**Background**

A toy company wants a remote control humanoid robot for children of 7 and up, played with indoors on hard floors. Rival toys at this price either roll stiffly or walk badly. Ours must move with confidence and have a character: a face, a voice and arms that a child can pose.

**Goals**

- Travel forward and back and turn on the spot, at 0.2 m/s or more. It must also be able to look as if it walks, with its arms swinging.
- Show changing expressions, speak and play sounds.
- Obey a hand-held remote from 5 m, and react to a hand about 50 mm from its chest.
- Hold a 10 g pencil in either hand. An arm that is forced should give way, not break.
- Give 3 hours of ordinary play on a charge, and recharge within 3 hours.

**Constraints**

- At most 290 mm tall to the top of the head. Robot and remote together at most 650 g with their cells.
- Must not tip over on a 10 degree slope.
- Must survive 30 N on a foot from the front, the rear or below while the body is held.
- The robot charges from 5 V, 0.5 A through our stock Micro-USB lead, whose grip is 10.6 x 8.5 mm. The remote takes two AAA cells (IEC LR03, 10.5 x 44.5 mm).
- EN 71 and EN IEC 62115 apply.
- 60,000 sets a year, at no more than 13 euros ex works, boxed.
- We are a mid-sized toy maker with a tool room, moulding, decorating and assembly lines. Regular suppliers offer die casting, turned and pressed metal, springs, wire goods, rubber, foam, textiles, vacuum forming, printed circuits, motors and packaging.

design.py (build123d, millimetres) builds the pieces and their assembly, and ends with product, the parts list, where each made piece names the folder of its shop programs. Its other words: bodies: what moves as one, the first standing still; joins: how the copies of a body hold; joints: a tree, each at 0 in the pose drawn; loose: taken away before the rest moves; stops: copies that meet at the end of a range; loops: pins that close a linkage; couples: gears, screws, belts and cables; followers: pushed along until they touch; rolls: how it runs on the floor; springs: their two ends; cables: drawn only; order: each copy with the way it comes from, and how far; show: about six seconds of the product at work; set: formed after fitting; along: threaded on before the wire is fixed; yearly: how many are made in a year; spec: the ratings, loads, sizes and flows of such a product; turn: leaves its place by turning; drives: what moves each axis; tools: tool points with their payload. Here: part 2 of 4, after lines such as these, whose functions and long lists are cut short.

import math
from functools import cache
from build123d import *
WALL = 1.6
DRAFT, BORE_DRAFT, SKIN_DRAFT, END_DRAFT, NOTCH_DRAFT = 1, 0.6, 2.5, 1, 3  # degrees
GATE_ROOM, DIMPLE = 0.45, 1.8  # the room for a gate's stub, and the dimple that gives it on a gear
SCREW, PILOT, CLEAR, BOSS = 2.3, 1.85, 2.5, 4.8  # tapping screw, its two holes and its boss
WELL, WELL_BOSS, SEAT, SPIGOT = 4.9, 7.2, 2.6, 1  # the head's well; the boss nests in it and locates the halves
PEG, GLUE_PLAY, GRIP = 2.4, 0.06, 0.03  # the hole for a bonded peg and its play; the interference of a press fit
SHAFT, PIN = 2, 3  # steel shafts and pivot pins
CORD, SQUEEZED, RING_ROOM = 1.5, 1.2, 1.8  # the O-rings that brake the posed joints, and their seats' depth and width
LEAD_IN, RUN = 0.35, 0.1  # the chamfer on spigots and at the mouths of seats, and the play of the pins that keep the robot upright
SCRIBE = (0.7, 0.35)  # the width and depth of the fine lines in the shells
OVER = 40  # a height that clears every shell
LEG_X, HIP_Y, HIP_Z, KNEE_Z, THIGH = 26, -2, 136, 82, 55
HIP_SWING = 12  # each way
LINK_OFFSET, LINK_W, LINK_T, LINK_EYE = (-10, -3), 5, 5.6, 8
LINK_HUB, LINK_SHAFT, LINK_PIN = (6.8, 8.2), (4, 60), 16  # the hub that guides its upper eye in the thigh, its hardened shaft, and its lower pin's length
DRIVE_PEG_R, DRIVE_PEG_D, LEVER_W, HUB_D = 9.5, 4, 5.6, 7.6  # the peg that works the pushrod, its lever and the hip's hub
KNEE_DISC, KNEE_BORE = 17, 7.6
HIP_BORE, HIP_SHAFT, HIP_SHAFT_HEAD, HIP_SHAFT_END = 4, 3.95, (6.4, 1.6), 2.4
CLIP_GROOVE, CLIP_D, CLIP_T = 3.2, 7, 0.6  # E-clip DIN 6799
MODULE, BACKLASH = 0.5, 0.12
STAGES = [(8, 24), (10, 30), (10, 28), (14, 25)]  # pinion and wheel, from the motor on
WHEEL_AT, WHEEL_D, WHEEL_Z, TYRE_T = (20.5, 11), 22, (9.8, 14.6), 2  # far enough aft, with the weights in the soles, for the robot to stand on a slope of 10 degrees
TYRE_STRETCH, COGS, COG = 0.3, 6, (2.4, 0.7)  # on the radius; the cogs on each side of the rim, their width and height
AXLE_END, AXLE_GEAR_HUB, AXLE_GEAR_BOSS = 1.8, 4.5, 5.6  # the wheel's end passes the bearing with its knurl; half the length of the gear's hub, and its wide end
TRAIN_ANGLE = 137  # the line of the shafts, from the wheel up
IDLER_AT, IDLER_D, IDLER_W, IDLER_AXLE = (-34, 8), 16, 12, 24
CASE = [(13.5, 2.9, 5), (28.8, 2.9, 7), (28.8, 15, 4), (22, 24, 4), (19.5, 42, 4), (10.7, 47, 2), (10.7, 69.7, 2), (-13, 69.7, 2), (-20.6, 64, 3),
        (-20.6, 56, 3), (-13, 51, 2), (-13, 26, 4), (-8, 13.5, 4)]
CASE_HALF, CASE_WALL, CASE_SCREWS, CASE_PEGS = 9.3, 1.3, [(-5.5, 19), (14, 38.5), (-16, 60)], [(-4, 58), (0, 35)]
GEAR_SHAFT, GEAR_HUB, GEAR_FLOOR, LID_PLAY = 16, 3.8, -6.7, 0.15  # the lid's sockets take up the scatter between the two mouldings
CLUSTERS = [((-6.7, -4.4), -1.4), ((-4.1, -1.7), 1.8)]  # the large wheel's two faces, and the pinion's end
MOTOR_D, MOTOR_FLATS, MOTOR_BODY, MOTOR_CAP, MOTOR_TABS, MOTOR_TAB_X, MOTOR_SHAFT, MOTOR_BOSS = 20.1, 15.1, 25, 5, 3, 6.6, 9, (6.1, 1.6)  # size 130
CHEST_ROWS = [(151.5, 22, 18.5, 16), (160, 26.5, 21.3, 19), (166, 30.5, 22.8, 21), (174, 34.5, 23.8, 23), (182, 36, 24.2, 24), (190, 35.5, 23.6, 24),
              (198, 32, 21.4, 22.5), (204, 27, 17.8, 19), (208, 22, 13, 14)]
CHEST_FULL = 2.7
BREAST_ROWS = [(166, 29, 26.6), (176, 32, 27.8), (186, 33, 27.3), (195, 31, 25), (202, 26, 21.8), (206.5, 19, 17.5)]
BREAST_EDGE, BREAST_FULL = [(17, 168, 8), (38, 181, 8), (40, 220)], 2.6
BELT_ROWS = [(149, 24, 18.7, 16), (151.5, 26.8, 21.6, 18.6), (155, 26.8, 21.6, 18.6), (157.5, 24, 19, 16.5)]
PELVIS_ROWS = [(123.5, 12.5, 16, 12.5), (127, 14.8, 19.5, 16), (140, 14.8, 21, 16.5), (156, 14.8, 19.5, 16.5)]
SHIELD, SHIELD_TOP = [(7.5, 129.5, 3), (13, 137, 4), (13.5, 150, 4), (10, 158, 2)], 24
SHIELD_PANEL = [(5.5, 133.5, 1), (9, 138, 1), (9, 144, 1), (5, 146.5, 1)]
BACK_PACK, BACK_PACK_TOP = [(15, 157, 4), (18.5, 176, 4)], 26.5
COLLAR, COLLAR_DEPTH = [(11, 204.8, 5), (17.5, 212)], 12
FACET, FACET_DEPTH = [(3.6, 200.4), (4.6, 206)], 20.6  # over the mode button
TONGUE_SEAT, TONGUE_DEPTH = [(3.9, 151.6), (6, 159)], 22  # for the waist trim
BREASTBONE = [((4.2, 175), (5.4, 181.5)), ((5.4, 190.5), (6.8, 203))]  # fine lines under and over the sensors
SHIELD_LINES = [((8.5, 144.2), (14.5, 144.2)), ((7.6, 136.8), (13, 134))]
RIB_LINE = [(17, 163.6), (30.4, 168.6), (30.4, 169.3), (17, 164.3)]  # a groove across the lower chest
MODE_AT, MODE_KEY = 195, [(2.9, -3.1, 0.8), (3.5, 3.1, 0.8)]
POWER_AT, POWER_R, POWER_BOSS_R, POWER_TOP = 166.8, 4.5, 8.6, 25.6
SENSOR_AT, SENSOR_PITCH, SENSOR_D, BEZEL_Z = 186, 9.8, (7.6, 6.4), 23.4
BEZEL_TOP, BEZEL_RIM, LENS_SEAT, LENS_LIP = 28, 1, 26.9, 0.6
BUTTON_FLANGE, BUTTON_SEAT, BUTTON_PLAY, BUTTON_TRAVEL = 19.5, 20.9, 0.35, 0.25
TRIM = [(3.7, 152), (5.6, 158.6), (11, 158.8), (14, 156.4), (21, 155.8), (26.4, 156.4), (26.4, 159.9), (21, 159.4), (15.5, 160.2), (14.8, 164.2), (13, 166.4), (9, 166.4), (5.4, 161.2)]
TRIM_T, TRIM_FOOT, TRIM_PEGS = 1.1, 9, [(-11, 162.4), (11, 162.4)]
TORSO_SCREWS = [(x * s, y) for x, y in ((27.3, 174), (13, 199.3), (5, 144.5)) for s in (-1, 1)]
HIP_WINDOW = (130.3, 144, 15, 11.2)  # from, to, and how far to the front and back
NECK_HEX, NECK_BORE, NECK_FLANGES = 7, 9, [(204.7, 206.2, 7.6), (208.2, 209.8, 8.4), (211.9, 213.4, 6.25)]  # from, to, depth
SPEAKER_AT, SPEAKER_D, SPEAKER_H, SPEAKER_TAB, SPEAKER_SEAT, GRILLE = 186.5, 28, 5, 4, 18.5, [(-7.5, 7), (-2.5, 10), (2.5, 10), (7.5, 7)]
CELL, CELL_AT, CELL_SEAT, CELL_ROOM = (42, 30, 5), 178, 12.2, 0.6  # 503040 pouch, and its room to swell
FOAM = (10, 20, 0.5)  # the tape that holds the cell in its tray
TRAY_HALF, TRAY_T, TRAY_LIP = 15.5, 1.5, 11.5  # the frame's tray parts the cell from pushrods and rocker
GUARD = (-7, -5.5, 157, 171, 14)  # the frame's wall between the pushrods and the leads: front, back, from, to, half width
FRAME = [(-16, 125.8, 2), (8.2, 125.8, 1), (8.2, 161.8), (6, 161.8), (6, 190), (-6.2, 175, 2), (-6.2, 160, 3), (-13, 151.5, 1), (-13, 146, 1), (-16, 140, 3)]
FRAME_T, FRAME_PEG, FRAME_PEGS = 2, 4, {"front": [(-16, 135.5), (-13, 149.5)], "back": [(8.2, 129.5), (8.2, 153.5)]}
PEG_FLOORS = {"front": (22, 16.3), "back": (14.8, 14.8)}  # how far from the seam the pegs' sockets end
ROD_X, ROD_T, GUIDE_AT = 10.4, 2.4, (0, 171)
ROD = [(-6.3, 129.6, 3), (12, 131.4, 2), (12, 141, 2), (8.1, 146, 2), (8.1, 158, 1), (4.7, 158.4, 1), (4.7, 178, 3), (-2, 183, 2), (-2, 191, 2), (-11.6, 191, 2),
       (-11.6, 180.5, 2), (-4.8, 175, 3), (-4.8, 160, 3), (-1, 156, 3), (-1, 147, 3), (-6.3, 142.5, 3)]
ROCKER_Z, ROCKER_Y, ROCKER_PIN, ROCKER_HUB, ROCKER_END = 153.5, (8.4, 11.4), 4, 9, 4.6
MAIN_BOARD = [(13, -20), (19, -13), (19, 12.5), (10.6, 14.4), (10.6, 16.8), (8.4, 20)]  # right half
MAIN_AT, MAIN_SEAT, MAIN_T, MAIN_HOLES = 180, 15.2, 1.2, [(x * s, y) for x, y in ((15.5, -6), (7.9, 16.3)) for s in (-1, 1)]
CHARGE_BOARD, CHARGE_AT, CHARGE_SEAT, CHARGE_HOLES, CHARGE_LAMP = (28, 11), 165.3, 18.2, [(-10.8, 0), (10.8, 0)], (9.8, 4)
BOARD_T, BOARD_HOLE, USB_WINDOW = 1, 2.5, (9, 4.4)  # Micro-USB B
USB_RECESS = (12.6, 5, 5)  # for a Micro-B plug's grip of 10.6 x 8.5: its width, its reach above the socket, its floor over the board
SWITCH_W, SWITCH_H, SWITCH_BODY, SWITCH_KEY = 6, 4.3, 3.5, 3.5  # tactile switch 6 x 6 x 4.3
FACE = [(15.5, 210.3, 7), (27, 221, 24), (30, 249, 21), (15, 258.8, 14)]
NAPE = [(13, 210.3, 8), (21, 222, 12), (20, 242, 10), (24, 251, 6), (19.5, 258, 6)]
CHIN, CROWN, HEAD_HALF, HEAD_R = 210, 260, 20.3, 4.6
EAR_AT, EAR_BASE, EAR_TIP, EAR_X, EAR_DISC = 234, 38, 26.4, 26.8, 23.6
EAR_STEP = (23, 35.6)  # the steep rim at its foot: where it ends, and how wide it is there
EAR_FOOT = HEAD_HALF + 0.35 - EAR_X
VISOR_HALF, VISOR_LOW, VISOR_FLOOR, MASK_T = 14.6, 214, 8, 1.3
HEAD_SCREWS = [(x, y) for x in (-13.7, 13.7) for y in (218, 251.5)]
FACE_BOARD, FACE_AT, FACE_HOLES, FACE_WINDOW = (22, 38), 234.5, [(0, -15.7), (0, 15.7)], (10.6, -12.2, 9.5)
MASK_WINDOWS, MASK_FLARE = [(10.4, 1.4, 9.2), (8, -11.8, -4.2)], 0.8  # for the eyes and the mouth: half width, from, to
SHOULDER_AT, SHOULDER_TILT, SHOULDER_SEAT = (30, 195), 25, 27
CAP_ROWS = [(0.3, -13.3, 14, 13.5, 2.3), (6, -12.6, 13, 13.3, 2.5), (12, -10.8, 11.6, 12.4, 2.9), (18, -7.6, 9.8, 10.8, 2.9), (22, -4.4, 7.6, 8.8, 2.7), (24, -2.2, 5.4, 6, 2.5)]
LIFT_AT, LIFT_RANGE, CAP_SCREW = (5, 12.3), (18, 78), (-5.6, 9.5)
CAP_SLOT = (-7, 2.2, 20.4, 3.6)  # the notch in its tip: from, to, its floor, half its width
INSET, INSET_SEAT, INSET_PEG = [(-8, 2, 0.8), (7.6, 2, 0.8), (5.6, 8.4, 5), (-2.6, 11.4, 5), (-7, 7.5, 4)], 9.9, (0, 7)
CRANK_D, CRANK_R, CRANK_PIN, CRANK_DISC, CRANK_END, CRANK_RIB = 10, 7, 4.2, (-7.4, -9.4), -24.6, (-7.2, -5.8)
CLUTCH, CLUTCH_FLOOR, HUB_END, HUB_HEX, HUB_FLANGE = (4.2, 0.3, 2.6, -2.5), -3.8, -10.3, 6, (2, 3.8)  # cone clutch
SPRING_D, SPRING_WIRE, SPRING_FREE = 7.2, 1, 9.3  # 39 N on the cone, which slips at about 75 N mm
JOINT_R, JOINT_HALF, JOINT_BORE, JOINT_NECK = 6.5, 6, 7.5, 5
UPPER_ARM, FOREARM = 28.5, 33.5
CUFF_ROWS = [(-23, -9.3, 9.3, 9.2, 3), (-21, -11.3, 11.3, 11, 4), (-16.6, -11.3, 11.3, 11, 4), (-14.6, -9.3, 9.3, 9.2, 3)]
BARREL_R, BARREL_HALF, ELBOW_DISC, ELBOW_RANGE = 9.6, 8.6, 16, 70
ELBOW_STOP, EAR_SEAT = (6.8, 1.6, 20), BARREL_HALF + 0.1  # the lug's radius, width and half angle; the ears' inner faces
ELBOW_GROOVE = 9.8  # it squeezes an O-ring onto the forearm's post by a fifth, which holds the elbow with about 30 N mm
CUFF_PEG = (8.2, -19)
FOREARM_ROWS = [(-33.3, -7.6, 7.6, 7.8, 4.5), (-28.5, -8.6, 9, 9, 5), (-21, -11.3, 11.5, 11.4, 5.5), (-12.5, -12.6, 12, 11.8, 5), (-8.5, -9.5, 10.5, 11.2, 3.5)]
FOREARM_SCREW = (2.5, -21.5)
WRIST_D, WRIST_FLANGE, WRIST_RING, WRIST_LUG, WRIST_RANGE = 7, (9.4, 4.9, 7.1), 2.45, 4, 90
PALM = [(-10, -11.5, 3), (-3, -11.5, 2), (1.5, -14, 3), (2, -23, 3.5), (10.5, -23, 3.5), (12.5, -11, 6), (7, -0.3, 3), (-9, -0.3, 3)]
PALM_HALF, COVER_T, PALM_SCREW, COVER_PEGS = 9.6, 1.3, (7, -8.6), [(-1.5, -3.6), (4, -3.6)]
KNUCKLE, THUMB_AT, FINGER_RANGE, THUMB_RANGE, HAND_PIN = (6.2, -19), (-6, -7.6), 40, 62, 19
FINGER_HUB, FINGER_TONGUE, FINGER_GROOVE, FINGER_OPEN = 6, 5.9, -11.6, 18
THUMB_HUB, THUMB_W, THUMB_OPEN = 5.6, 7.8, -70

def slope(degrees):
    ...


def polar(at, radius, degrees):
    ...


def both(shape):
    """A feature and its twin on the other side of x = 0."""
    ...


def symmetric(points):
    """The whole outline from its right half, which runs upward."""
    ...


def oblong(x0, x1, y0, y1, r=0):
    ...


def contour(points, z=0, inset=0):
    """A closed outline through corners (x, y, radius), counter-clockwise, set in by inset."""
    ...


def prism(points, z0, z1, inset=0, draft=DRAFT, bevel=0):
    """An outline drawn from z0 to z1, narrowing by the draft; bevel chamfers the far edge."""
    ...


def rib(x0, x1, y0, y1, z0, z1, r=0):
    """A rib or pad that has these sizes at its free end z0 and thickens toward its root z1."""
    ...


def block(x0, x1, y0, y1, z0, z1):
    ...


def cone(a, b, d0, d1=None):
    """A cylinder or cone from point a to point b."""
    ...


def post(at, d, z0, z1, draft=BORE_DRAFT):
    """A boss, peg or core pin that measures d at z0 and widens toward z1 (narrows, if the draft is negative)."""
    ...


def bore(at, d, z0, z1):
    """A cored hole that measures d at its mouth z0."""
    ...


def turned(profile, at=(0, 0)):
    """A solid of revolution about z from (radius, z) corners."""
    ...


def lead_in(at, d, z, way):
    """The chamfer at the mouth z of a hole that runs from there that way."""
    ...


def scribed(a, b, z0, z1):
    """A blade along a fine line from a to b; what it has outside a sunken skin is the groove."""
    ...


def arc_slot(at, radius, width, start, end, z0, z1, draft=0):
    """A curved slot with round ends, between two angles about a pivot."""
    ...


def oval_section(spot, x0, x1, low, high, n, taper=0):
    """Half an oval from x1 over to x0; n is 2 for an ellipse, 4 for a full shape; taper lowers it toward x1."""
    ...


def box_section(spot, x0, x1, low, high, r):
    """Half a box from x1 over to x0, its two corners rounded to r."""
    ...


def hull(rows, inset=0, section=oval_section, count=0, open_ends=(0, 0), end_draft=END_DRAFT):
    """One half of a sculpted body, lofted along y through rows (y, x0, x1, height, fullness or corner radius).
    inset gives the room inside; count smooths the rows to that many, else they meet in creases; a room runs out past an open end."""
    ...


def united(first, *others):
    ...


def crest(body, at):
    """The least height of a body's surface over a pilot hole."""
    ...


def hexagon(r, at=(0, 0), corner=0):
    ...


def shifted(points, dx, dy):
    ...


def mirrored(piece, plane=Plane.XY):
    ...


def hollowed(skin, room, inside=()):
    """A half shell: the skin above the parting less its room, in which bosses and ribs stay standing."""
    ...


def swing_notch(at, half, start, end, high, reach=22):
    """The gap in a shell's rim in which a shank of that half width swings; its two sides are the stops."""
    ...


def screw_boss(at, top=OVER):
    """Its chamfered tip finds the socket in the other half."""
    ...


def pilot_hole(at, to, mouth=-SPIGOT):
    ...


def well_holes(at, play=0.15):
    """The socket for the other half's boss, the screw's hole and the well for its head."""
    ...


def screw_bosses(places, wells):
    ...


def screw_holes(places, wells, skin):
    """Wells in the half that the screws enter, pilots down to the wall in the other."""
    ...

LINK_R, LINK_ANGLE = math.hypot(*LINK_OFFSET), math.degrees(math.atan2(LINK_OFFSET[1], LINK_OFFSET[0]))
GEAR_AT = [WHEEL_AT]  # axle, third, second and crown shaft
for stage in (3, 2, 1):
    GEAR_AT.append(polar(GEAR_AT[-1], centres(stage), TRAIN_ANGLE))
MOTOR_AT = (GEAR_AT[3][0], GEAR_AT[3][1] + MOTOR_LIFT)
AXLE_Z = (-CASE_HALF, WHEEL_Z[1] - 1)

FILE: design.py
def axle_profile():
    (low, high), r, end, step = AXLE_Z, SHAFT / 2, AXLE_END / 2, CASE_HALF + 0.1
    return [(0, low), (r - 0.2, low), (r, low + 0.2), (r, step), (end, step + 0.3), (end, high - 0.2), (end - 0.2, high), (0, high)]


def make_wheel_axle():
    """Knurled under the gear and the wheel; both journals are plain."""
    with BuildPart() as axle:
        with BuildSketch(Plane.XZ):
            Polygon(*axle_profile(), align=None)
        revolve(axis=Axis.Z)
    return axle.part


def spoked(d, z0, z1):
    """A rim and a hub on a central web, drafted both ways from it."""
    middle, lean, r = (z0 + z1) / 2, slope(DRAFT) * (z1 - z0) / 2, d / 2
    half = [(0, z1), (2.3, z1), (2.3 + lean, middle + 0.7), (r - 1.4 - 2 * lean, middle + 0.7), (r - 1.4 - lean, z1), (r - lean, z1)]
    return turned([*[(x, 2 * middle - z) for x, z in half], (r, middle), *half[::-1]])


def cogs(grow=0):
    """They reach from one face and the other in turn to the middle of the rim, and so key the tyre round and sideways."""
    (wide, high), r, middle = COG, WHEEL_D / 2 - TYRE_T, sum(WHEEL_Z) / 2
    return [Rot(0, 0, 360 * (k + side / 2) / COGS) * prism(oblong(r - 1, r + high, -wide / 2, wide / 2), middle, face, -grow, DRAFT if not grow else -DRAFT)
            for side, face in enumerate(WHEEL_Z) for k in range(COGS)]


def make_drive_wheel():
    """It is pressed on until the axle meets the floor of its bore."""
    with BuildPart() as wheel:
        add([spoked(WHEEL_D - 2 * TYRE_T, *WHEEL_Z), *cogs()])
        add([post((0, 0), AXLE_END - GRIP, WHEEL_Z[0], AXLE_Z[1], 0), lead_in((0, 0), AXLE_END - GRIP, WHEEL_Z[0], 1)], mode=Mode.SUBTRACT)
    return wheel.part


def make_idler_roller():
    with BuildPart() as roller:
        add(spoked(IDLER_D, -IDLER_W / 2, IDLER_W / 2))
        Hole((SHAFT + 0.15) / 2)
    return roller.part


def make_tyre():
    """Moulded smaller than its wheel, and stretched on over the cogs."""
    thick = TYRE_T + TYRE_STRETCH
    with BuildPart() as tyre:
        with BuildSketch(Plane.XZ):
            with Locations((WHEEL_D / 2 - thick / 2, sum(WHEEL_Z) / 2)):
                RectangleRounded(thick, WHEEL_Z[1] - WHEEL_Z[0], 0.7)
        revolve(axis=Axis.Z)
        add(cogs(0.02), mode=Mode.SUBTRACT)
    return tyre.part


def case_skin(inset=0):
    return prism(CASE, -1 - inset / 2, CASE_HALF - inset, inset - slope(DRAFT))


def case_notch():
    """For the motor's rear bearing and terminals."""
    return prism(oblong(MOTOR_AT[0] - 8, MOTOR_AT[0] + 8, MOTOR_AT[1] + MOTOR_BODY - 1, MOTOR_AT[1] + MOTOR_BODY + 4), -1, 3.3, -0.15, NOTCH_DRAFT)


def case_half(lid):
    """The gears are loaded into the base, whose snug sockets hold the shafts upright; the lid finds them by its lead-ins, and takes the screws' heads."""
    x, y = MOTOR_AT
    faces = (AXLE_GEAR_HUB, CLUSTERS[1][1], CLUSTERS[0][1], 1.8) if lid else (AXLE_GEAR_HUB, -GEAR_FLOOR, -GEAR_FLOOR, -GEAR_FLOOR)
    bearings = [post(at, GEAR_HUB, face + 0.15, OVER) for at, face in zip(GEAR_AT, faces)]
    if not lid:  # the third gear's thrust peg stands clear of the second gear's wheel
        bearings.append(post(polar(GEAR_AT[1], -2.6, TRAIN_ANGLE), 2.4, 0.15 - CLUSTERS[1][0][0], OVER))
    ribs = [rib(x - 11.5, x + 11.5, y - 1.35, y - 0.15, 0, OVER), *[rib(x - 6, x + 6, y + up, y + up + 1.2, MOTOR_FLATS / 2 + 0.05, OVER) for up in (5, 16)]]
    with BuildPart() as case:
        room = case_skin(CASE_WALL).fuse(post(WHEEL_AT, MODULE * (STAGES[3][1] + 2) + 0.8, -1, 2, -DRAFT))
        add(hollowed(case_skin(), room, [*screw_bosses(CASE_SCREWS, lid), *bearings, *ribs]))
        add([post(at, GEAR_HUB, face + 0.15, 0.5) for at, face in zip(GEAR_AT, faces) if face < -1] + [post(at, 3, CASE_HALF + 2.5, CASE_HALF - 0.5) for at in CASE_PEGS])
        add([post(at, SHAFT + LID_PLAY * lid, GEAR_SHAFT / 2 + 0.3, -3, BORE_DRAFT * lid) for at in GEAR_AT[1:]] + [post(WHEEL_AT, SHAFT + 0.1, CASE_HALF, -3)], mode=Mode.SUBTRACT)
        add([lead_in(at, SHAFT + 0.25, face + 0.15, 1) for at, face in list(zip(GEAR_AT, faces))[:4 if lid else 1]], mode=Mode.SUBTRACT)
        add([cone((x, y - 2, 0), (x, y + 0.2, 0), MOTOR_BOSS[0] + 0.1), case_notch(), *screw_holes(CASE_SCREWS, lid, case_skin())], mode=Mode.SUBTRACT)
    return case.part


def make_gear_case_lid():
    return case_half(True)


def make_gear_case_base():
    return mirrored(case_half(False))


def make_motor():
    with BuildPart() as motor:
        for less, top, length in ((0, 0, MOTOR_BODY - MOTOR_CAP), (1, MOTOR_CAP - MOTOR_BODY, MOTOR_CAP)):  # can and end cap
            with BuildSketch(Plane.XY.offset(top)):
                Circle((MOTOR_D - less) / 2)
                Rectangle(MOTOR_D + 1, MOTOR_FLATS - less, mode=Mode.INTERSECT)
            extrude(amount=-length)
        fillet(motor.faces().sort_by(Axis.Z)[-1].edges(), 0.9)
        add([post((0, 0), MOTOR_BOSS[0], 0, MOTOR_BOSS[1], 0), post((0, 0), MOTOR_BOSS[0], -MOTOR_BODY, -MOTOR_BODY - MOTOR_TABS / 2, 0)])
        add(both(block(MOTOR_TAB_X - 0.2, MOTOR_TAB_X + 0.2, -1, 1, -MOTOR_BODY, -MOTOR_BODY - MOTOR_TABS)))  # terminals
        add(post((0, 0), SHAFT + 0.04, -2.6, 3, 0), mode=Mode.SUBTRACT)
    return motor.part


def make_motor_shaft():
    with BuildPart() as shaft:
        add(post((0, 0), SHAFT, -2.5, MOTOR_SHAFT, 0))
        chamfer(shaft.edges().group_by(Axis.Z)[-1], 0.2)
    return shaft.part


# ---------------------------------------------------------------- standard parts
def make_screw(length):
    with BuildPart() as screw:
        with BuildSketch(Plane.XZ):
            Polygon((0, -length), (0.25, -length), (SCREW / 2, 1.84 - length), (SCREW / 2, 0), (2.2, 0), (2.2, 1.1), (1.45, 1.9), (0, 1.9), align=None)
        revolve(axis=Axis.Z)
        add([block(-1.1, 1.1, -0.25, 0.25, 0.9, 2), block(-0.25, 0.25, -1.1, 1.1, 0.9, 2)], mode=Mode.SUBTRACT)
    return screw.part


def make_dowel(d, length):
    with BuildPart() as dowel:
        Cylinder(d / 2, length, align=(Align.CENTER, Align.CENTER, Align.MIN))
        chamfer(dowel.edges().filter_by(GeomType.CIRCLE), d / 10)
    return dowel.part


def make_ring(outside, inside, high):
    """A washer, or a coil spring at its fitted length."""
    with BuildPart() as ring:
        Cylinder(outside / 2, high, align=(Align.CENTER, Align.CENTER, Align.MIN))
        Hole(inside / 2)
    return ring.part


def make_clip():
    """An E-clip, open toward +x."""
    with BuildPart() as clip:
        with BuildSketch():
            Circle(CLIP_D / 2)
            Circle(CLIP_GROOVE / 2, mode=Mode.SUBTRACT)
            Polygon((0, -1.35), (1.2, -1.35), (CLIP_D / 2, -1.5), (CLIP_D / 2, 1.5), (1.2, 1.35), (0, 1.35), align=None, mode=Mode.SUBTRACT)
        extrude(amount=CLIP_T)
    return clip.part


def make_o_ring(inside):
    with BuildPart() as ring:
        Torus((inside + CORD) / 2, CORD / 2)
    return ring.part


# ---------------------------------------------------------------- torso
def on_shoulder(shape):
    """Lays a feature that is drawn with x along the shoulder's axis on both shoulders."""
    return both(Pos(*SHOULDER_AT) * Rot(0, 0, SHOULDER_TILT) * shape)


def even_hull(rows, back, inset, last, section=oval_section, count=0):
    return hull([(row[0], -row[1], row[1], row[2 + back], last) for row in rows], inset, section, count)


@cache
def chest_skin(back, inset=0):
    return even_hull(CHEST_ROWS, back, inset, CHEST_FULL, count=14)


@cache
def breast_skin(inset=0):
    return even_hull(BREAST_ROWS, False, inset, BREAST_FULL, count=10)


def usb_recess(grow=0):
    """Open at the back pack's lower edge; its floor lies no higher than the socket's mouth."""
    wide, above, floor = USB_RECESS
    return prism(oblong(-wide / 2, wide / 2, BACK_PACK[0][1] - 5, CHARGE_AT + above, 1.5), CHARGE_SEAT + floor - grow * 0.75, 30, -grow, -DRAFT)


def shield(inset=0):
    return prism(symmetric(SHIELD), 12, SHIELD_TOP - inset, inset - 0.3, bevel=3 - inset / 2)


def power_boss(inset=0):
    return prism(hexagon(POWER_BOSS_R, (0, POWER_AT), 1.8), 16, POWER_TOP - inset, inset, 4, 1.2)


@cache
def torso_skin(back, inset=0):
    seats = on_shoulder(cone((-9, 0, -1), (1, 0, -1), SHOULDER_SEAT + 5 - 2 * inset, SHOULDER_SEAT + 1 - 2 * inset) & block(-20, 20, -20, 20, -1 - inset / 2, 20))
    if back:
        panels = [prism(symmetric(BACK_PACK), 10, BACK_PACK_TOP - inset, inset - 1, 3, 2.5 - inset / 2).cut(usb_recess(inset)).solid()]
    else:
        breast = breast_skin(inset) & prism(symmetric(BREAST_EDGE), 8, 29, 1.3 * inset - 11.9, 40)
        panels = [breast.solid(), shield(inset), power_boss(inset)]
    skin = united(chest_skin(back, inset), *[seat.solid() for seat in seats], *panels,
                  even_hull(BELT_ROWS, back, inset, 3), even_hull(PELVIS_ROWS, back, inset, 4, box_section))
    flats = on_shoulder(prism(oblong(-inset, 20, -25, 25), -3, 30, draft=-DRAFT))
    if back:
        return skin.cut(*flats).solid()
    scoops = [prism(symmetric(COLLAR), COLLAR_DEPTH - inset, 30, -inset, -4), prism(symmetric(FACET), FACET_DEPTH - inset, 30, -inset, -8),
              prism(symmetric(TONGUE_SEAT), TONGUE_DEPTH - inset, 30, -inset, -DRAFT)]
    return skin.cut(*flats, *scoops).solid()


def torso_notches(back):
    """Half of each opening in the seam: neck, shoulder bearings and hips."""
    low, high, *depth = HIP_WINDOW
    neck = Solid.extrude(Face(Plane.XZ.offset(-NECK_FLANGES[0][1] + 0.6) * contour(hexagon(NECK_HEX + 0.12))), (0, 4, 0))
    return [neck, *on_shoulder(cone((CRANK_RIB[0] - 1, 0, 0), (1.5, 0, 0), CRANK_D + 0.3)), *both(prism(oblong(11.4, 17.5, low - 0.3, high + 0.5), -1, depth[back], draft=3))]


def torso_ribs(back):
    """Bearing walls for the cranks, sockets for the frame and the screws' bosses."""
    sockets = [post((0, z), FRAME_PEG + 2.6, ROCKER_Y[1] + 0.2 if z == ROCKER_Z else abs(y) + 0.1, OVER) for y, z in FRAME_PEGS["back" if back else "front"]]
    return [*on_shoulder(rib(*CRANK_RIB, -7.2, 7.2, 0, OVER)), *sockets, *screw_bosses(TORSO_SCREWS, back)]


def torso_holes(back):
    shell = "back" if back else "front"
    sockets = [bore((0, z), FRAME_PEG + 0.2, abs(y), floor) for (y, z), floor in zip(FRAME_PEGS[shell], PEG_FLOORS[shell])]
    sockets += [lead_in((0, z), FRAME_PEG + 0.2, ROCKER_Y[1] + 0.2 if z == ROCKER_Z else abs(y) + 0.1, 1) for y, z in FRAME_PEGS[shell]]
    return [*sockets, *torso_notches(back), *screw_holes(TORSO_SCREWS, back, torso_skin(back))]


def sensor_row(grow, z0, z1, draft=0):
    middle, side = SENSOR_D
    lenses = [post((x * SENSOR_PITCH, SENSOR_AT), d + 2 * grow, z0, z1, -draft) for x, d in ((-1, side), (0, middle), (1, side))]
    return united(prism(oblong(-SENSOR_PITCH, SENSOR_PITCH, SENSOR_AT - 0.7, SENSOR_AT + 0.7), z0, z1 - 0.3, -grow, draft), *lenses)


def mode_key():
    return shifted(symmetric(MODE_KEY), 0, MODE_AT)


def power_key():
    return hexagon(POWER_R, (0, POWER_AT), 1)


def make_torso_front():
    board = [(x, MAIN_AT + y) for x, y in MAIN_HOLES]
    inside = [*torso_ribs(False), *[post(at, BOSS, MAIN_SEAT, OVER) for at in board], *[post(at, PEG + 2, 16.5, OVER) for at in TRIM_PEGS],
              *both(rib(12.8, 14, SENSOR_AT - 4, SENSOR_AT + 4, BEZEL_Z, OVER)),
              prism(mode_key(), BUTTON_SEAT, 30, -1.3, -BORE_DRAFT), prism(power_key(), BUTTON_SEAT, 30, -1.3, -BORE_DRAFT)]
    with BuildPart() as front:
        add(hollowed(torso_skin(False), torso_skin(False, WALL), inside))
        add([*torso_holes(False), *[pilot_hole(at, MAIN_SEAT + 5.6, MAIN_SEAT) for at in board], *[post(at, PEG, 16, OVER, 0) for at in TRIM_PEGS]], mode=Mode.SUBTRACT)
        add([sensor_row(0.12, BEZEL_Z - 1, 32), *[prism(key, BUTTON_SEAT - 1, 30, -0.3, BORE_DRAFT) for key in (mode_key(), power_key())]], mode=Mode.SUBTRACT)
        add([prism(mode_key(), BUTTON_SEAT, MAIN_SEAT, -1.2, -DRAFT), *both(prism(RIB_LINE, 9, 30, draft=-3) - chest_skin(False, 0.35))], mode=Mode.SUBTRACT)
        add(prism(symmetric(SHIELD_PANEL), SHIELD_TOP - 0.4, SHIELD_TOP + 2, draft=-30), mode=Mode.SUBTRACT)
        add([groove for line in BREASTBONE for groove in both(scribed(*line, 18, 30) - breast_skin(SCRIBE[1]))], mode=Mode.SUBTRACT)
        add([groove for line in SHIELD_LINES for groove in both(scribed(*line, SHIELD_TOP - 2.6, 30) - shield(SCRIBE[1]))], mode=Mode.SUBTRACT)
        add(prism(oblong(-3.6, 3.6, 147.8, 150.4, 1.2), SHIELD_TOP - 0.6, SHIELD_TOP + 1, draft=-10), mode=Mode.SUBTRACT)
    return front.part


def make_torso_back():
    board = [(x, CHARGE_AT + y) for x, y in CHARGE_HOLES]
    long, wide, thick = CELL
    pocket = [*both(rib(long / 2 + CELL_ROOM, long / 2 + CELL_ROOM + 1.2, CELL_AT - 9, CELL_AT + 9, CELL_SEAT - thick, OVER)),
              *both(rib(16.5, 17.7, CELL_AT - 13, CELL_AT + 13, CELL_SEAT + CELL_ROOM, OVER)),
              *[piece for way in (-1, 1) for piece in both(rib(16.5, 17.7, CELL_AT + way * (wide / 2 + CELL_ROOM), CELL_AT + way * (wide / 2 + CELL_ROOM + 2), CELL_SEAT - thick + 1, OVER))]]
    ties = both(rib(USB_RECESS[0] / 2 + 1, board[1][0], CHARGE_AT - 2, CHARGE_AT + 2, CHARGE_SEAT + USB_RECESS[2] - 1, OVER))
    inside = [*torso_ribs(True), *pocket, *ties, *[post(at, BOSS, CHARGE_SEAT, OVER) for at in board]]
    with BuildPart() as back:
        ring = post((0, SPEAKER_AT), SPEAKER_D + 2.5, SPEAKER_SEAT - 1.5, OVER) - [bore((0, SPEAKER_AT), SPEAKER_D + 0.2, SPEAKER_SEAT - 2, SPEAKER_SEAT), bore((0, SPEAKER_AT), SPEAKER_D - 2.4, 10, OVER)]
        add(hollowed(torso_skin(True), torso_skin(True, WALL), [*inside, ring]))
        add([*torso_holes(True), *[pilot_hole(at, BACK_PACK_TOP - 1.2, CHARGE_SEAT) for at in board]], mode=Mode.SUBTRACT)
        add([prism(oblong(-half, half, SPEAKER_AT + y - 1.1, SPEAKER_AT + y + 1.1, 1), 19, 30, draft=0) for y, half in GRILLE], mode=Mode.SUBTRACT)
        add(prism(oblong(-USB_WINDOW[0] / 2, USB_WINDOW[0] / 2, CHARGE_AT - USB_WINDOW[1] / 2, CHARGE_AT + USB_WINDOW[1] / 2, 1), 21, 30, draft=0), mode=Mode.SUBTRACT)
        add(post((CHARGE_LAMP[0], CHARGE_AT + CHARGE_LAMP[1]), 1.6, 23, 30, 0), mode=Mode.SUBTRACT)
    return back.part


def trim_bed(grow=0):
    """What the waist trim lies on: the waist, the belt, the power button's boss and the shield."""
    tongue = prism(symmetric(TONGUE_SEAT), TONGUE_DEPTH + 0.1 + grow, 30, 0.1 + grow, -DRAFT)
    return [chest_skin(False, -0.1 - grow), even_hull(BELT_ROWS, False, -0.1 - grow, 3), power_boss(-0.15 - grow), shield(-0.15 - grow) - tongue]


def make_waist_trim():
    with BuildPart() as trim:
        add(chest_skin(False, -0.1 - TRIM_T))
        add(prism(symmetric(TONGUE_SEAT), 15, SHIELD_TOP - 0.7, -0.3))
        add(prism(symmetric(TRIM), TRIM_FOOT, 30, draft=0), mode=Mode.INTERSECT)
        add(trim_bed(), mode=Mode.SUBTRACT)
        add([post(at, PEG - GLUE_PLAY, 18, crest(chest_skin(False), at) + 0.7, 0) for at in TRIM_PEGS])
    return trim.part


def make_sensor_hood():
    """Opaque rims on a flange. Each emitter stands in a closed tube of its own, so that only light from outside reaches the receiver."""
    with BuildPart() as hood:
        add([prism(oblong(-14.2, 14.2, SENSOR_AT - 4.3, SENSOR_AT + 4.3, 2.5), BEZEL_Z - 1.3, BEZEL_Z - 0.05), sensor_row(0, BEZEL_Z - 0.1, BEZEL_TOP, BORE_DRAFT)])
        add(both(post((SENSOR_PITCH, SENSOR_AT), SENSOR_D[1] + 0.3, MAIN_SEAT + 0.05, BEZEL_Z - 1.2)))
        for x in (-1, 0, 1):
            at, wide = (x * SENSOR_PITCH, SENSOR_AT), SENSOR_D[abs(x)] - 2 * BEZEL_RIM
            add([post(at, wide, LENS_SEAT, MAIN_SEAT), post(at, wide - 2 * LENS_LIP, LENS_SEAT, BEZEL_TOP, 0)], mode=Mode.SUBTRACT)
    return hood.part


def lens(rim):
    """It goes in from behind, and its shoulder stays under the hood's lip; a flat gives room to the gate's stub."""
    wide = rim - 2 * BEZEL_RIM - GLUE_PLAY
    with BuildPart() as window:
        add([post((0, 0), wide, LENS_SEAT, LENS_SEAT - 1, -DRAFT), post((0, 0), wide - 2 * LENS_LIP, LENS_SEAT, BEZEL_TOP, -DRAFT)])
        add(block(-wide, wide, -wide, GATE_ROOM - wide / 2, 0, BEZEL_TOP), mode=Mode.SUBTRACT)
    return window.part


def make_sensor_window():
    return lens(SENSOR_D[0])


def make_emitter_window():
    return lens(SENSOR_D[1])


def chest_button(key, at, top):
    """It rests on the switch with its flange clear of the shell, so that no tolerance holds the switch down."""
    foot, shoulder = MAIN_SEAT + SWITCH_H, BUTTON_SEAT - BUTTON_PLAY
    with BuildPart() as button:
        add([prism(key, BUTTON_FLANGE, shoulder, -1), prism(key, shoulder, top, draft=BORE_DRAFT, bevel=0.7)])
        add(prism(key, foot, top - 1.4, 1.2, BORE_DRAFT), mode=Mode.SUBTRACT)
        add(rib(-0.5, 0.5, at - 2.9, at + 2.9, foot, top - 1) & prism(key, foot, top, 0.5))  # the web that presses the switch
    return button.part


def make_mode_button():
    return chest_button(mode_key(), MODE_AT, 26)


def make_power_button():
    return chest_button(power_key(), POWER_AT, POWER_TOP + 0.7)


def make_neck_post():
    """A hexagonal tube: its flanges lie inside the torso, between torso and head, and inside the head."""
    low, high = NECK_FLANGES[0][0], NECK_FLANGES[-1][1]
    with BuildPart() as neck:
        add(Solid.extrude(Face(Plane.XZ.offset(-low - 0.3) * contour(hexagon(NECK_HEX))), (0, high - low - 0.6, 0)))
        for y0, y1, depth in NECK_FLANGES:
            add([prism(oblong(-9.3, 9.3, y0, y1), 0, way * depth, draft=BORE_DRAFT) for way in (-1, 1)])
        add(neck_core(), mode=Mode.SUBTRACT)
    return neck.part


def neck_core():
    return cone((0, NECK_FLANGES[0][0] - 1, 0), (0, NECK_FLANGES[-1][1] + 1, 0), NECK_BORE, NECK_BORE + 0.3)


# ---------------------------------------------------------------- frame, pushrods and rocker
HIP = (HIP_Y, HIP_Z)
LINK_TOP = (HIP_Y + LINK_OFFSET[0], HIP_Z + LINK_OFFSET[1])
ROD_TRAVEL = DRIVE_PEG_R * math.sin(math.radians(HIP_SWING))
CRANK_Z = SHOULDER_AT[1] - (SHOULDER_AT[0] - ROD_X) * slope(SHOULDER_TILT)  # where the shoulder's axis meets the pushrod
ROD_IN, ROD_OUT = ROD_X - ROD_T / 2 - 0.15, ROD_X + ROD_T / 2 + 0.2
FRAME_SEATS = [(HIP, HIP_BORE, ROD_IN), (LINK_TOP, LINK_SHAFT[0] - GRIP, ROD_OUT)]  # place, size and half length


def cell_tray():
    """A floor with a lip under and over the cell."""
    floor, half = CELL_SEAT - CELL[2] - FOAM[2], CELL[1] / 2 + CELL_ROOM / 2
    front, low, high = floor - TRAY_T, CELL_AT - half, CELL_AT + half
    return prism([(front, low - TRAY_T, 1), (TRAY_LIP, low - TRAY_T), (TRAY_LIP, low), (floor, low), (floor, high), (TRAY_LIP - 2, high), (TRAY_LIP - 2, high + TRAY_T), (front, high + TRAY_T, 1)],
                 0, TRAY_HALF, draft=BORE_DRAFT)


def make_frame(reamed=True):
    """The seats of the hip shaft and the link shaft are boxed together by two webs; they are cored small, and reamed."""
    webs = [Pos(*HIP) * Rot(0, 0, LINK_ANGLE) * rib(0, LINK_R, side * 1.5, side * 3.5, ROD_IN - 0.2, 0) for side in (-1, 1)]
    with BuildPart() as frame:
        add([prism(FRAME, 0, FRAME_T / 2), post(HIP, HUB_D, ROD_IN, 0), post(LINK_TOP, HUB_D - 0.4, ROD_OUT, 0), *webs, post(GUIDE_AT, 7.4, ROD_IN, 0), post(GUIDE_AT, BOSS, ROD_OUT, ROD_IN - 1),
             cell_tray(), prism(oblong(*GUARD[:4]), 0, GUARD[4], draft=BORE_DRAFT)])
        mirror(about=Plane.XY)
        add([cone((y - math.copysign(2, y), z, 0), (14.4 if y > 0 else y - 3, z, 0), FRAME_PEG) for pegs in FRAME_PEGS.values() for y, z in pegs])
        add([bore(GUIDE_AT, PILOT, way * ROD_OUT, way * 1.5) for way in (-1, 1)], mode=Mode.SUBTRACT)
        add([cone((*at, way * half), (*at, way * (half - 0.8)), d + 2 * LEAD_IN, d + 2 * LEAD_IN - 1.6) for at, d, half in FRAME_SEATS for way in (-1, 1)], mode=Mode.SUBTRACT)
        if reamed:
            for at, d, _ in FRAME_SEATS:
                with Locations(at):
                    Hole(d / 2)
        else:
            add([post(at, d - 0.6, 0, way * OVER) for at, d, _ in FRAME_SEATS for way in (-1, 1)], mode=Mode.SUBTRACT)
    return frame.part


def make_pushrod():
    """It slides on the hip shaft and the frame's guide; the thigh's peg, the rocker and the crank run in its cross slots."""
    tilt = math.radians(SHOULDER_TILT)
    crank_slot = (CRANK_PIN - 0.25) / math.cos(tilt) + ROD_T * math.tan(tilt) + 0.2
    with BuildPart() as rod:
        add(prism(ROD, 0, ROD_T))
        with BuildSketch():
            for at, d in ((HIP, HIP_BORE + 0.2), (GUIDE_AT, BOSS + 0.25)):
                with Locations(at):
                    SlotCenterToCenter(2 * ROD_TRAVEL - 0.2, d, 90)
            with Locations((HIP_Y + DRIVE_PEG_R - 0.1, HIP_Z)):
                RectangleRounded(DRIVE_PEG_D + 0.9, DRIVE_PEG_D + RUN + 0.04, 0.6)
            with Locations((-CRANK_R + 0.1, CRANK_Z)):
                RectangleRounded(CRANK_PIN + 0.8, crank_slot, 0.6)
            with Locations((ROCKER_Y[0], ROCKER_Z)):
                Rectangle(8, ROCKER_PIN + RUN + 0.06)
        extrude(amount=ROD_T, mode=Mode.SUBTRACT)
    return rod.part


def make_rocker():
    """It keeps the two legs in opposition."""
    thick = ROCKER_Y[1] - ROCKER_Y[0]
    with BuildPart() as rocker:
        with BuildSketch():
            Circle(ROCKER_HUB / 2)
            with Locations((-ROD_X, 0), (ROD_X, 0)):
                Circle(ROCKER_END / 2)
            Polygon(*symmetric([(0, -ROCKER_HUB / 2 + 0.1), (ROD_X, -ROCKER_END / 2 + 0.1), (ROD_X, ROCKER_END / 2 - 0.1), (0, ROCKER_HUB / 2 - 0.1)]), align=None)
        extrude(amount=thick, taper=DRAFT)
        add(both(post((ROD_X, 0), ROCKER_PIN, thick + 3.5, thick - 0.5)))
        Hole((FRAME_PEG + RUN) / 2)
    return rocker.part


# ---------------------------------------------------------------- boards and bought electrics
def bare_board(outline, thick, holes, wide=BOARD_HOLE):
    with BuildPart() as board:
        with BuildSketch():
            Polygon(*outline, align=None)
            with Locations(*holes):
                Circle(wide / 2, mode=Mode.SUBTRACT)
        extrude(amount=thick)
    return board.part


def centred(size):
    return [p[:2] for p in oblong(-size[0] / 2, size[0] / 2, -size[1] / 2, size[1] / 2)]


def make_main_board():
    return bare_board(symmetric(MAIN_BOARD), MAIN_T, MAIN_HOLES)


def make_charge_board():
    return bare_board(centred(CHARGE_BOARD), BOARD_T, CHARGE_HOLES)


def make_face_board():
    return bare_board(centred(FACE_BOARD), BOARD_T, FACE_HOLES)

def make_switch_body():
    with BuildPart() as body:
        Box(SWITCH_W, SWITCH_W, SWITCH_BODY, align=(Align.CENTER, Align.CENTER, Align.MIN))
        with GridLocations(7.4, 4.5, 2, 2):
            Box(1.6, 0.7, 0.3, align=(Align.CENTER, Align.CENTER, Align.MIN))  # terminals
        add(post((0, 0), SWITCH_KEY + 0.2, SWITCH_BODY - 0.8 - BUTTON_TRAVEL, SWITCH_H, 0), mode=Mode.SUBTRACT)
    return body.part


def make_switch_plunger():
    with BuildPart() as plunger:
        add(post((0, 0), SWITCH_KEY, SWITCH_BODY - 0.8, SWITCH_H, 0))
    return plunger.part


def make_cell():
    """The pouch, with its protection board and thermistor under tape at one end."""
    with BuildPart() as cell:
        Box(*CELL, align=(Align.CENTER, Align.CENTER, Align.MIN))
        fillet(cell.edges().filter_by(Axis.X), 0.3 * CELL[2])
    return cell.part


def make_cell_pad():
    with BuildPart() as pad:
        Box(*FOAM, align=(Align.CENTER, Align.CENTER, Align.MIN))
    return pad.part


def make_speaker():
    r = SPEAKER_D / 2
    with BuildPart() as speaker:
        add(turned([(0, -SPEAKER_H), (6.75, -SPEAKER_H), (6.75, -3.1), (11.4, -3.1), (11.7, -1.1), (r, -1.1), (r, 0), (r - 2, 0), (r - 2, -0.4), (4.8, -1.8), (0, -0.6)]))
        add(both(block(SPEAKER_TAB - 1, SPEAKER_TAB + 1, -10, -7.4, -3.7, -3.1)))  # terminals
    return speaker.part


# ---------------------------------------------------------------- head
@cache
def head_dome(back, inset=0):
    """The side profile, drawn across the head between two drafted cheeks, with its edges rounded."""
    profile = [(-2.5, CHIN - 0.05), *(NAPE if back else FACE), (-2.5, CROWN + 0.15)]
    side = Plane((2 * HEAD_HALF, 0, 0), x_dir=(0, 0, 1), z_dir=(-1, 0, 0))
    dome = Solid.extrude(Face(side * contour(profile, 0, inset)), (-4 * HEAD_HALF, 0, 0))
    dome = (dome & prism(oblong(-HEAD_HALF, HEAD_HALF, CHIN - 9, CROWN + 9), -3, OVER, inset, 1.5)).solid()
    rims = [edge for face in dome.faces() if abs(face.normal_at().X) > 0.9 for edge in face.edges() if edge.center().Z > inset - 2]
    return dome.fillet(HEAD_R - inset, rims)


def ear(inset=0):
    lean = (EAR_BASE - EAR_TIP) / 2 / (EAR_X - HEAD_HALF)
    thin = inset * math.hypot(1, lean)
    foot, tip = (EAR_BASE / 2 + 1.5 * lean - thin, HEAD_HALF - 1.5), ((EAR_TIP - lean) / 2 - thin, EAR_X + 0.5)
    flank = [foot, tip] if inset else [(EAR_BASE / 2 + 0.7, foot[1]), (EAR_STEP[1] / 2, EAR_STEP[0]), tip]
    dish = Pos(0, EAR_AT) * Rot(0, 90, 0) * turned([(0, foot[1]), *flank, (0, tip[1])])
    return (dish & prism(oblong(HEAD_HALF + 0.1 - inset / 8 if inset > 1 else 10, EAR_X + 0.15 + inset, 200, 270), -1 - inset / 4, 25)).solid()


def visor_window(grow=0):
    return prism(oblong(-VISOR_HALF, VISOR_HALF, VISOR_LOW, CROWN + 9, 3), VISOR_FLOOR - grow, OVER, -grow, -BORE_DRAFT)


@cache
def head_skin(back, inset=0):
    dome = head_dome(back, inset) if back else head_dome(back, inset).cut(visor_window(inset)).solid()
    return dome.fuse(*both(ear(inset)))


def head_notches():
    neck = Solid.extrude(Face(Plane.XZ.offset(-CHIN + 1) * contour(hexagon(NECK_HEX + 0.12))), (0, 3.6, 0))
    return [neck, *both(cone((HEAD_HALF + 1, EAR_AT, 0), (EAR_X + 1, EAR_AT, 0), EAR_DISC))]


def make_head_front():
    wide, low, high = FACE_WINDOW
    chin = block(-VISOR_HALF, VISOR_HALF, CHIN, VISOR_LOW, VISOR_FLOOR - WALL, OVER)
    with BuildPart() as head:
        add(hollowed(head_skin(False), head_skin(False, WALL), [*screw_bosses(HEAD_SCREWS, False), chin]))
        add([*head_notches(), *[pilot_hole(at, VISOR_FLOOR - 1) for at in HEAD_SCREWS]], mode=Mode.SUBTRACT)
        add([prism(oblong(-wide, wide, FACE_AT + low, FACE_AT + high, 1), 5, 9, draft=0), *[post((x, FACE_AT + y), CLEAR, 5, 9, 0) for x, y in FACE_HOLES]], mode=Mode.SUBTRACT)
    return head.part


def make_head_back():
    with BuildPart() as head:
        add(hollowed(head_skin(True), head_skin(True, WALL), screw_bosses(HEAD_SCREWS, True)))
        add([*head_notches(), *screw_holes(HEAD_SCREWS, True, None)], mode=Mode.SUBTRACT)
    return head.part


def visor_body(inset=0):
    rim = VISOR_FLOOR + MASK_T
    return (head_dome(False, inset) & prism(oblong(-VISOR_HALF, VISOR_HALF, VISOR_LOW + GATE_ROOM, CROWN + 9, 3), rim - inset, OVER, 0.1 + inset, BORE_DRAFT)).solid()


def make_visor():
    rim, posts = VISOR_FLOOR + MASK_T, [(x, FACE_AT + y) for x, y in FACE_HOLES]
    with BuildPart() as visor:
        add(visor_body())
        add(visor_body(1.3).cut(*[post(at, BOSS, rim, OVER) for at in posts], rib(-2, 2, VISOR_LOW, posts[0][1] - 1, rim, OVER)), mode=Mode.SUBTRACT)
        add([pilot_hole(at, rim + 9, rim) for at in posts], mode=Mode.SUBTRACT)
    return visor.part


def make_light_mask():
    """Its two flared windows leave every lamp in view to 55 degrees above the face."""
    front = VISOR_FLOOR + MASK_T
    with BuildPart() as mask:
        add(prism(oblong(-VISOR_HALF, VISOR_HALF, VISOR_LOW + GATE_ROOM, CROWN - 1, 3), VISOR_FLOOR, front, 0.15))
        for half, low, high in MASK_WINDOWS:
            window = oblong(-half, half, FACE_AT + low, FACE_AT + high, 1)
            add([prism(window, VISOR_FLOOR, front - MASK_FLARE, draft=0), prism(window, front - MASK_FLARE, front, draft=-45)], mode=Mode.SUBTRACT)
        with Locations((0, FACE_AT)):
            with Locations(*FACE_HOLES):
                Hole(CLEAR / 2)
    return mask.part


def make_ear_disc():
    """Its conical skirt lies in the ear's cone."""
    r, foot = EAR_DISC / 2 - 0.15, EAR_FOOT
    with BuildPart() as disc:
        with BuildSketch(Plane.XZ):
            with BuildLine():
                Polyline((r - 1.3, -1.1), (r - 1.3, -1.7), (r + 1.7, -5), (r + 1.75, foot), (r + 3.1, foot), (r + 3.05, -4.6), (r, -1.2), (r, 0.2))
                TangentArc((0, 1), (r, 0.2), tangent=(1, 0))
                Line((0, 1), (0, -0.3))
                TangentArc((0, -0.3), (r - 1.3, -1.1), tangent=(1, 0))
            make_face()
        revolve(axis=Axis.Z)
    return disc.part


# ---------------------------------------------------------------- shoulder: the crank follows the leg, the hub slips in it when the arm is posed
def make_shoulder_crank():
    wide, top, narrow, low = CLUTCH
    outer, inner = CRANK_DISC
    with BuildPart() as crank:
        with BuildSketch(Plane.XY.offset(outer)):
            Circle(CRANK_D / 2 + 1.2)
            with Locations((0, -CRANK_R / 2)):
                SlotCenterToCenter(CRANK_R, CRANK_PIN + 1.6, 90)
        extrude(amount=inner - outer, taper=DRAFT)
        add([post((0, 0), CRANK_D, outer, top, -BORE_DRAFT), post((0, -CRANK_R), CRANK_PIN, inner + 0.5, CRANK_END, -BORE_DRAFT)])
        add([turned([(0, top), (wide, top), (narrow, low), (narrow, inner), (0, inner)]), bore((0, 0), SPRING_D + 0.5, inner, CLUTCH_FLOOR)], mode=Mode.SUBTRACT)
    return crank.part


def make_shoulder_hub():
    wide, top, narrow, low = CLUTCH
    with BuildPart() as hub:
        add([post((0, 0), 2 * HUB_HEX + 2, *HUB_FLANGE, -DRAFT), prism(hexagon(HUB_HEX), HUB_FLANGE[0], top + 0.2)])
        add([turned([(0, top + 0.2), (wide, top + 0.2), (wide, top), (narrow, low), (0, low)]), post((0, 0), BOSS, HUB_END, low)])
        add([pilot_hole((0, 0), -2, HUB_END), turned([(0, -0.6), (1.9, -0.6), (3.3, 1), (3.5, HUB_FLANGE[1]), (0, HUB_FLANGE[1])])], mode=Mode.SUBTRACT)
    return hub.part


def make_clutch_spring():
    return make_ring(SPRING_D, SPRING_D - 2 * SPRING_WIRE, CLUTCH_FLOOR - HUB_END)


@cache
def cap_skin(front, inset=0):
    skin = hull(CAP_ROWS, inset, count=10)
    return skin.cut(prism(INSET, INSET_SEAT - inset, 20, -0.1 - inset, -DRAFT)).solid() if front else skin


def cap_notches():
    """For the hub's hexagon, the gap in which the arm lifts, and the notch in the tip."""
    hub = Solid.extrude(Face(Plane.XZ.offset(0.5) * contour(hexagon(HUB_HEX + 0.1))), (0, HUB_FLANGE[0] + 0.6, 0))
    return [hub, swing_notch(LIFT_AT, JOINT_R, *(lift - SHOULDER_TILT for lift in LIFT_RANGE), JOINT_HALF + 0.25),
            prism(oblong(*CAP_SLOT[:3], 27), -1, CAP_SLOT[3], draft=NOTCH_DRAFT)]


def cap_half(front):
    """The screw through the lift pivot closes the two halves on the arm joint and squeezes its O-ring."""
    inside = [post(LIFT_AT, JOINT_BORE + 2.6, JOINT_HALF, OVER), *screw_bosses([CAP_SCREW], not front), rib(-7.5, 1, HUB_FLANGE[1] + 0.15, HUB_FLANGE[1] + 1.3, 0, OVER)]
    with BuildPart() as cap:
        add(hollowed(cap_skin(front), cap_skin(front, WALL), inside))
        add([*cap_notches(), post(LIFT_AT, 2 * JOINT_R + 0.5, -2, JOINT_HALF, -DRAFT)], mode=Mode.SUBTRACT)
        if front:
            add([screw_boss(LIFT_AT, 3), post(LIFT_AT, WELL_BOSS + 0.05, 2.5, JOINT_HALF + 0.5), post(LIFT_AT, JOINT_BORE + 2.4, JOINT_HALF, JOINT_HALF + 1.5)])
            add([pilot_hole(LIFT_AT, 9.8), pilot_hole(CAP_SCREW, 7.6), post(INSET_PEG, PEG, 7, OVER, 0)], mode=Mode.SUBTRACT)
        else:
            add([post(LIFT_AT, WELL_BOSS, 0, JOINT_HALF + 0.5), post(LIFT_AT, JOINT_BORE + 2.4, JOINT_HALF, JOINT_HALF + 1.5)])
            add(screw_holes([LIFT_AT, CAP_SCREW], True, None), mode=Mode.SUBTRACT)
    return cap.part


@cache
def make_left_shoulder_front():
    return cap_half(True)


@cache
def make_left_shoulder_back():
    return mirrored(cap_half(False))


def make_right_shoulder_front():
    return mirrored(make_left_shoulder_front(), Plane.YZ)


def make_right_shoulder_back():
    return mirrored(make_left_shoulder_back(), Plane.YZ)


@cache
def make_left_shoulder_inset():
    with BuildPart() as inset:
        add(Pos(0, 0, 0.2) * hull(CAP_ROWS, count=10))
        add(prism([*shifted(INSET[:2], 0, GATE_ROOM), *INSET[2:]], INSET_SEAT, 20), mode=Mode.INTERSECT)
        add(post(INSET_PEG, PEG - GLUE_PLAY, INSET_SEAT - 1.8, INSET_SEAT, 0))
    return inset.part


def make_right_shoulder_inset():
    return mirrored(make_left_shoulder_inset(), Plane.YZ)


def joint_pockets():
    """Cored from the back."""
    return [prism(oblong(-JOINT_R + 1.5, JOINT_R - 1.5, CUFF_ROWS[-1][0] + 1.7, -JOINT_R, 1), -JOINT_HALF - 1, JOINT_HALF - 1.5, draft=BORE_DRAFT),
            prism(oblong(-JOINT_NECK + 1.4, JOINT_NECK - 1.4, CUFF_ROWS[-1][0] - 2, CUFF_ROWS[-1][0] + 2.5), -JOINT_HALF - 1, JOINT_HALF - 1.5, draft=BORE_DRAFT)]


def make_arm_joint():
    top = CUFF_ROWS[-1][0]
    neck, flange = top - WALL - 0.3, top - WALL - 1.8
    outline = symmetric([(7.8, flange), (7.8, neck), (JOINT_NECK, neck), (JOINT_NECK, top + 0.15), (JOINT_R, top + 0.15), (JOINT_R, JOINT_R, JOINT_R - 0.2)])
    with BuildPart() as joint:
        add(prism(outline, 0, JOINT_HALF))
        mirror(about=Plane.XY)
        add([post((0, 0), JOINT_BORE, 0, way * OVER) for way in (-1, 1)] + joint_pockets(), mode=Mode.SUBTRACT)
        add(bore((0, 0), WELL_BOSS + 2 * RING_ROOM, -JOINT_HALF, SQUEEZED - JOINT_HALF), mode=Mode.SUBTRACT)
    return joint.part


# ---------------------------------------------------------------- upper arm and forearm: x aft, y up the arm
ELBOW = (0, -UPPER_ARM)


@cache
def upper_arm_skin(inset=0):
    r, flare = ELBOW_DISC / 2 + 0.5, 90 - ELBOW_RANGE
    apex = r / math.cos(math.radians(flare)) - UPPER_ARM
    ear_room = symmetric([(14, -UPPER_ARM - 4), (14, apex - 14 * slope(flare)), (0, apex, r)])
    cuff = hull(CUFF_ROWS, inset, box_section).cut(prism(ear_room, BARREL_HALF - inset - 0.1, 20, -inset, -3)).solid()
    throat = [prism(oblong(-5.8, 5.8, -UPPER_ARM + 2, CUFF_ROWS[1][0] + 1), -1.2, BARREL_HALF - inset - 0.3)] if inset else []
    return united(cuff, post(ELBOW, 2 * (BARREL_R - inset), -1 - inset / 2, BARREL_HALF - inset, -DRAFT), *throat)


def upper_arm_notch():
    top = CUFF_ROWS[-1][0]
    return prism(oblong(-JOINT_HALF - 0.2, JOINT_HALF + 0.2, top - WALL - 0.5, top + 1), -1, JOINT_NECK + 0.1)


def make_upper_arm_shell():
    """One shell serves as both halves of both arms: its peg goes into its twin's socket. The inner one takes the elbow's O-ring."""
    peg, socket = CUFF_PEG, (-CUFF_PEG[0], CUFF_PEG[1])
    radius, wide, half = ELBOW_STOP
    with BuildPart() as shell:
        add(hollowed(upper_arm_skin(), upper_arm_skin(WALL), [*[post(at, 3.8, 0, OVER) for at in (peg, socket)], post(ELBOW, ELBOW_GROOVE + 2.8, BARREL_HALF - RING_ROOM - 1.3, OVER)]))
        add(post(peg, SHAFT - GLUE_PLAY, -2.5, 0, 0))
        add([post(socket, SHAFT, 0, 3, 0), upper_arm_notch(), post(ELBOW, KNEE_BORE, 3, OVER, 0)], mode=Mode.SUBTRACT)
        add([post(ELBOW, ELBOW_GROOVE, BARREL_HALF - RING_ROOM, OVER), lead_in(ELBOW, ELBOW_GROOVE - 0.1, BARREL_HALF, -1)], mode=Mode.SUBTRACT)
        add(arc_slot(ELBOW, radius, wide + 0.2, -89.2 - half - ELBOW_RANGE / 2, -90.8 + half + ELBOW_RANGE / 2, 4, OVER), mode=Mode.SUBTRACT)  # the elbow's stops
    return shell.part


ELBOW_EAR = [(-ELBOW_DISC / 2, -11, 1), (ELBOW_DISC / 2, -11, 1), (ELBOW_DISC / 2, ELBOW_DISC / 2, 7.8), (-ELBOW_DISC / 2, ELBOW_DISC / 2, 7.8)]


@cache
def forearm_skin(inset=0):
    return hull(FOREARM_ROWS, inset, box_section)


def forearm_notches():
    """For the elbow's barrel, and the wrist's bearing with the groove for its O-ring."""
    r, deep, half, end = WRIST_D / 2 + 0.12, WRIST_D / 2 + SQUEEZED, RING_ROOM / 2, WRIST_FLANGE[1] + 0.2
    bearing = turned([(0, -1), (r, -1), (r, WRIST_RING - half - 0.1), (deep, WRIST_RING - half), (deep, WRIST_RING + half), (r, WRIST_RING + half + 0.1), (r, end), (0, end)])
    return [post((0, 0), 2 * BARREL_R + 0.7, -2, EAR_SEAT, -DRAFT), Pos(0, -FOREARM) * Rot(-90, 0, 0) * bearing]


def forearm_half(inner):
    """The elbow's screw draws the two posts together, and leaves the upper arm free between the ears; the other screw closes the wrist."""
    top, (radius, wide, half), lug = FOREARM_ROWS[-1][3], ELBOW_STOP, ELBOW_RANGE / 2 - 90
    wrist = [rib(-12, 12, -FOREARM, -FOREARM + WRIST_FLANGE[1] - 0.25, 0, OVER),
             rib(WRIST_LUG / 2 + 0.05, WRIST_LUG / 2 + 2, -FOREARM + 1, -FOREARM + WRIST_FLANGE[2] + 0.2, WRIST_FLANGE[0] / 2, OVER)]  # the bearing and the stop
    with BuildPart() as arm:
        add(hollowed(forearm_skin(), forearm_skin(WALL), [*screw_bosses([FOREARM_SCREW], inner), *wrist, rib(-7, 7, -BARREL_R - 1.8, -BARREL_R, 0, OVER)]))
        add(forearm_notches(), mode=Mode.SUBTRACT)
        add([prism(ELBOW_EAR, EAR_SEAT, top - 0.1, bevel=0.8), arc_slot((0, 0), radius, wide, lug - half, lug + half, BARREL_HALF - WALL, EAR_SEAT)])
        if inner:
            add([post((0, 0), WELL_BOSS, 0, BARREL_HALF + 0.5)])
            add(well_holes((0, 0)), mode=Mode.SUBTRACT)
        else:
            add([screw_boss((0, 0), 5.5), post((0, 0), WELL_BOSS + 0.1, 5, BARREL_HALF + 0.5)])
            add(pilot_hole((0, 0), top - 1.5), mode=Mode.SUBTRACT)
        add([*screw_holes([FOREARM_SCREW], inner, forearm_skin()), post((0, 0), 9, top - 0.6, top + 1, 40)], mode=Mode.SUBTRACT)
    return arm.part


@cache
def make_left_forearm_outer():
    return forearm_half(False)


@cache
def make_right_forearm_inner():
    return forearm_half(True)


def make_right_forearm_outer():
    return mirrored(make_left_forearm_outer())


def make_left_forearm_inner():
    return mirrored(make_right_forearm_inner())


# ---------------------------------------------------------------- hand
def palm_skin(inset=0):
    return prism(PALM, -1 - inset / 2, PALM_HALF - inset, inset, bevel=0.8)


def palm_notches(front):
    """The gaps in which fingers and thumb swing; the thumb lies in the front half."""
    fingers = [swing_notch(KNUCKLE, 2.1, FINGER_OPEN - FINGER_RANGE - 90, FINGER_OPEN - 90, FINGER_TONGUE + 0.15, 9), post(KNUCKLE, FINGER_HUB + 0.5, -1, FINGER_TONGUE + 0.15, -DRAFT)]
    thumb = [swing_notch(THUMB_AT, 2.1, THUMB_OPEN - 90.5, THUMB_OPEN + THUMB_RANGE - 89.5, THUMB_W + 0.25, 9), post(THUMB_AT, THUMB_HUB + 0.5, -1, THUMB_W + 0.25, -DRAFT)]
    return fingers + thumb * front


HAND_PIVOTS = [(KNUCKLE, FINGER_TONGUE, -FINGER_TONGUE), (THUMB_AT, THUMB_W + 0.1, 0.1)]  # each with its hub's front and back face
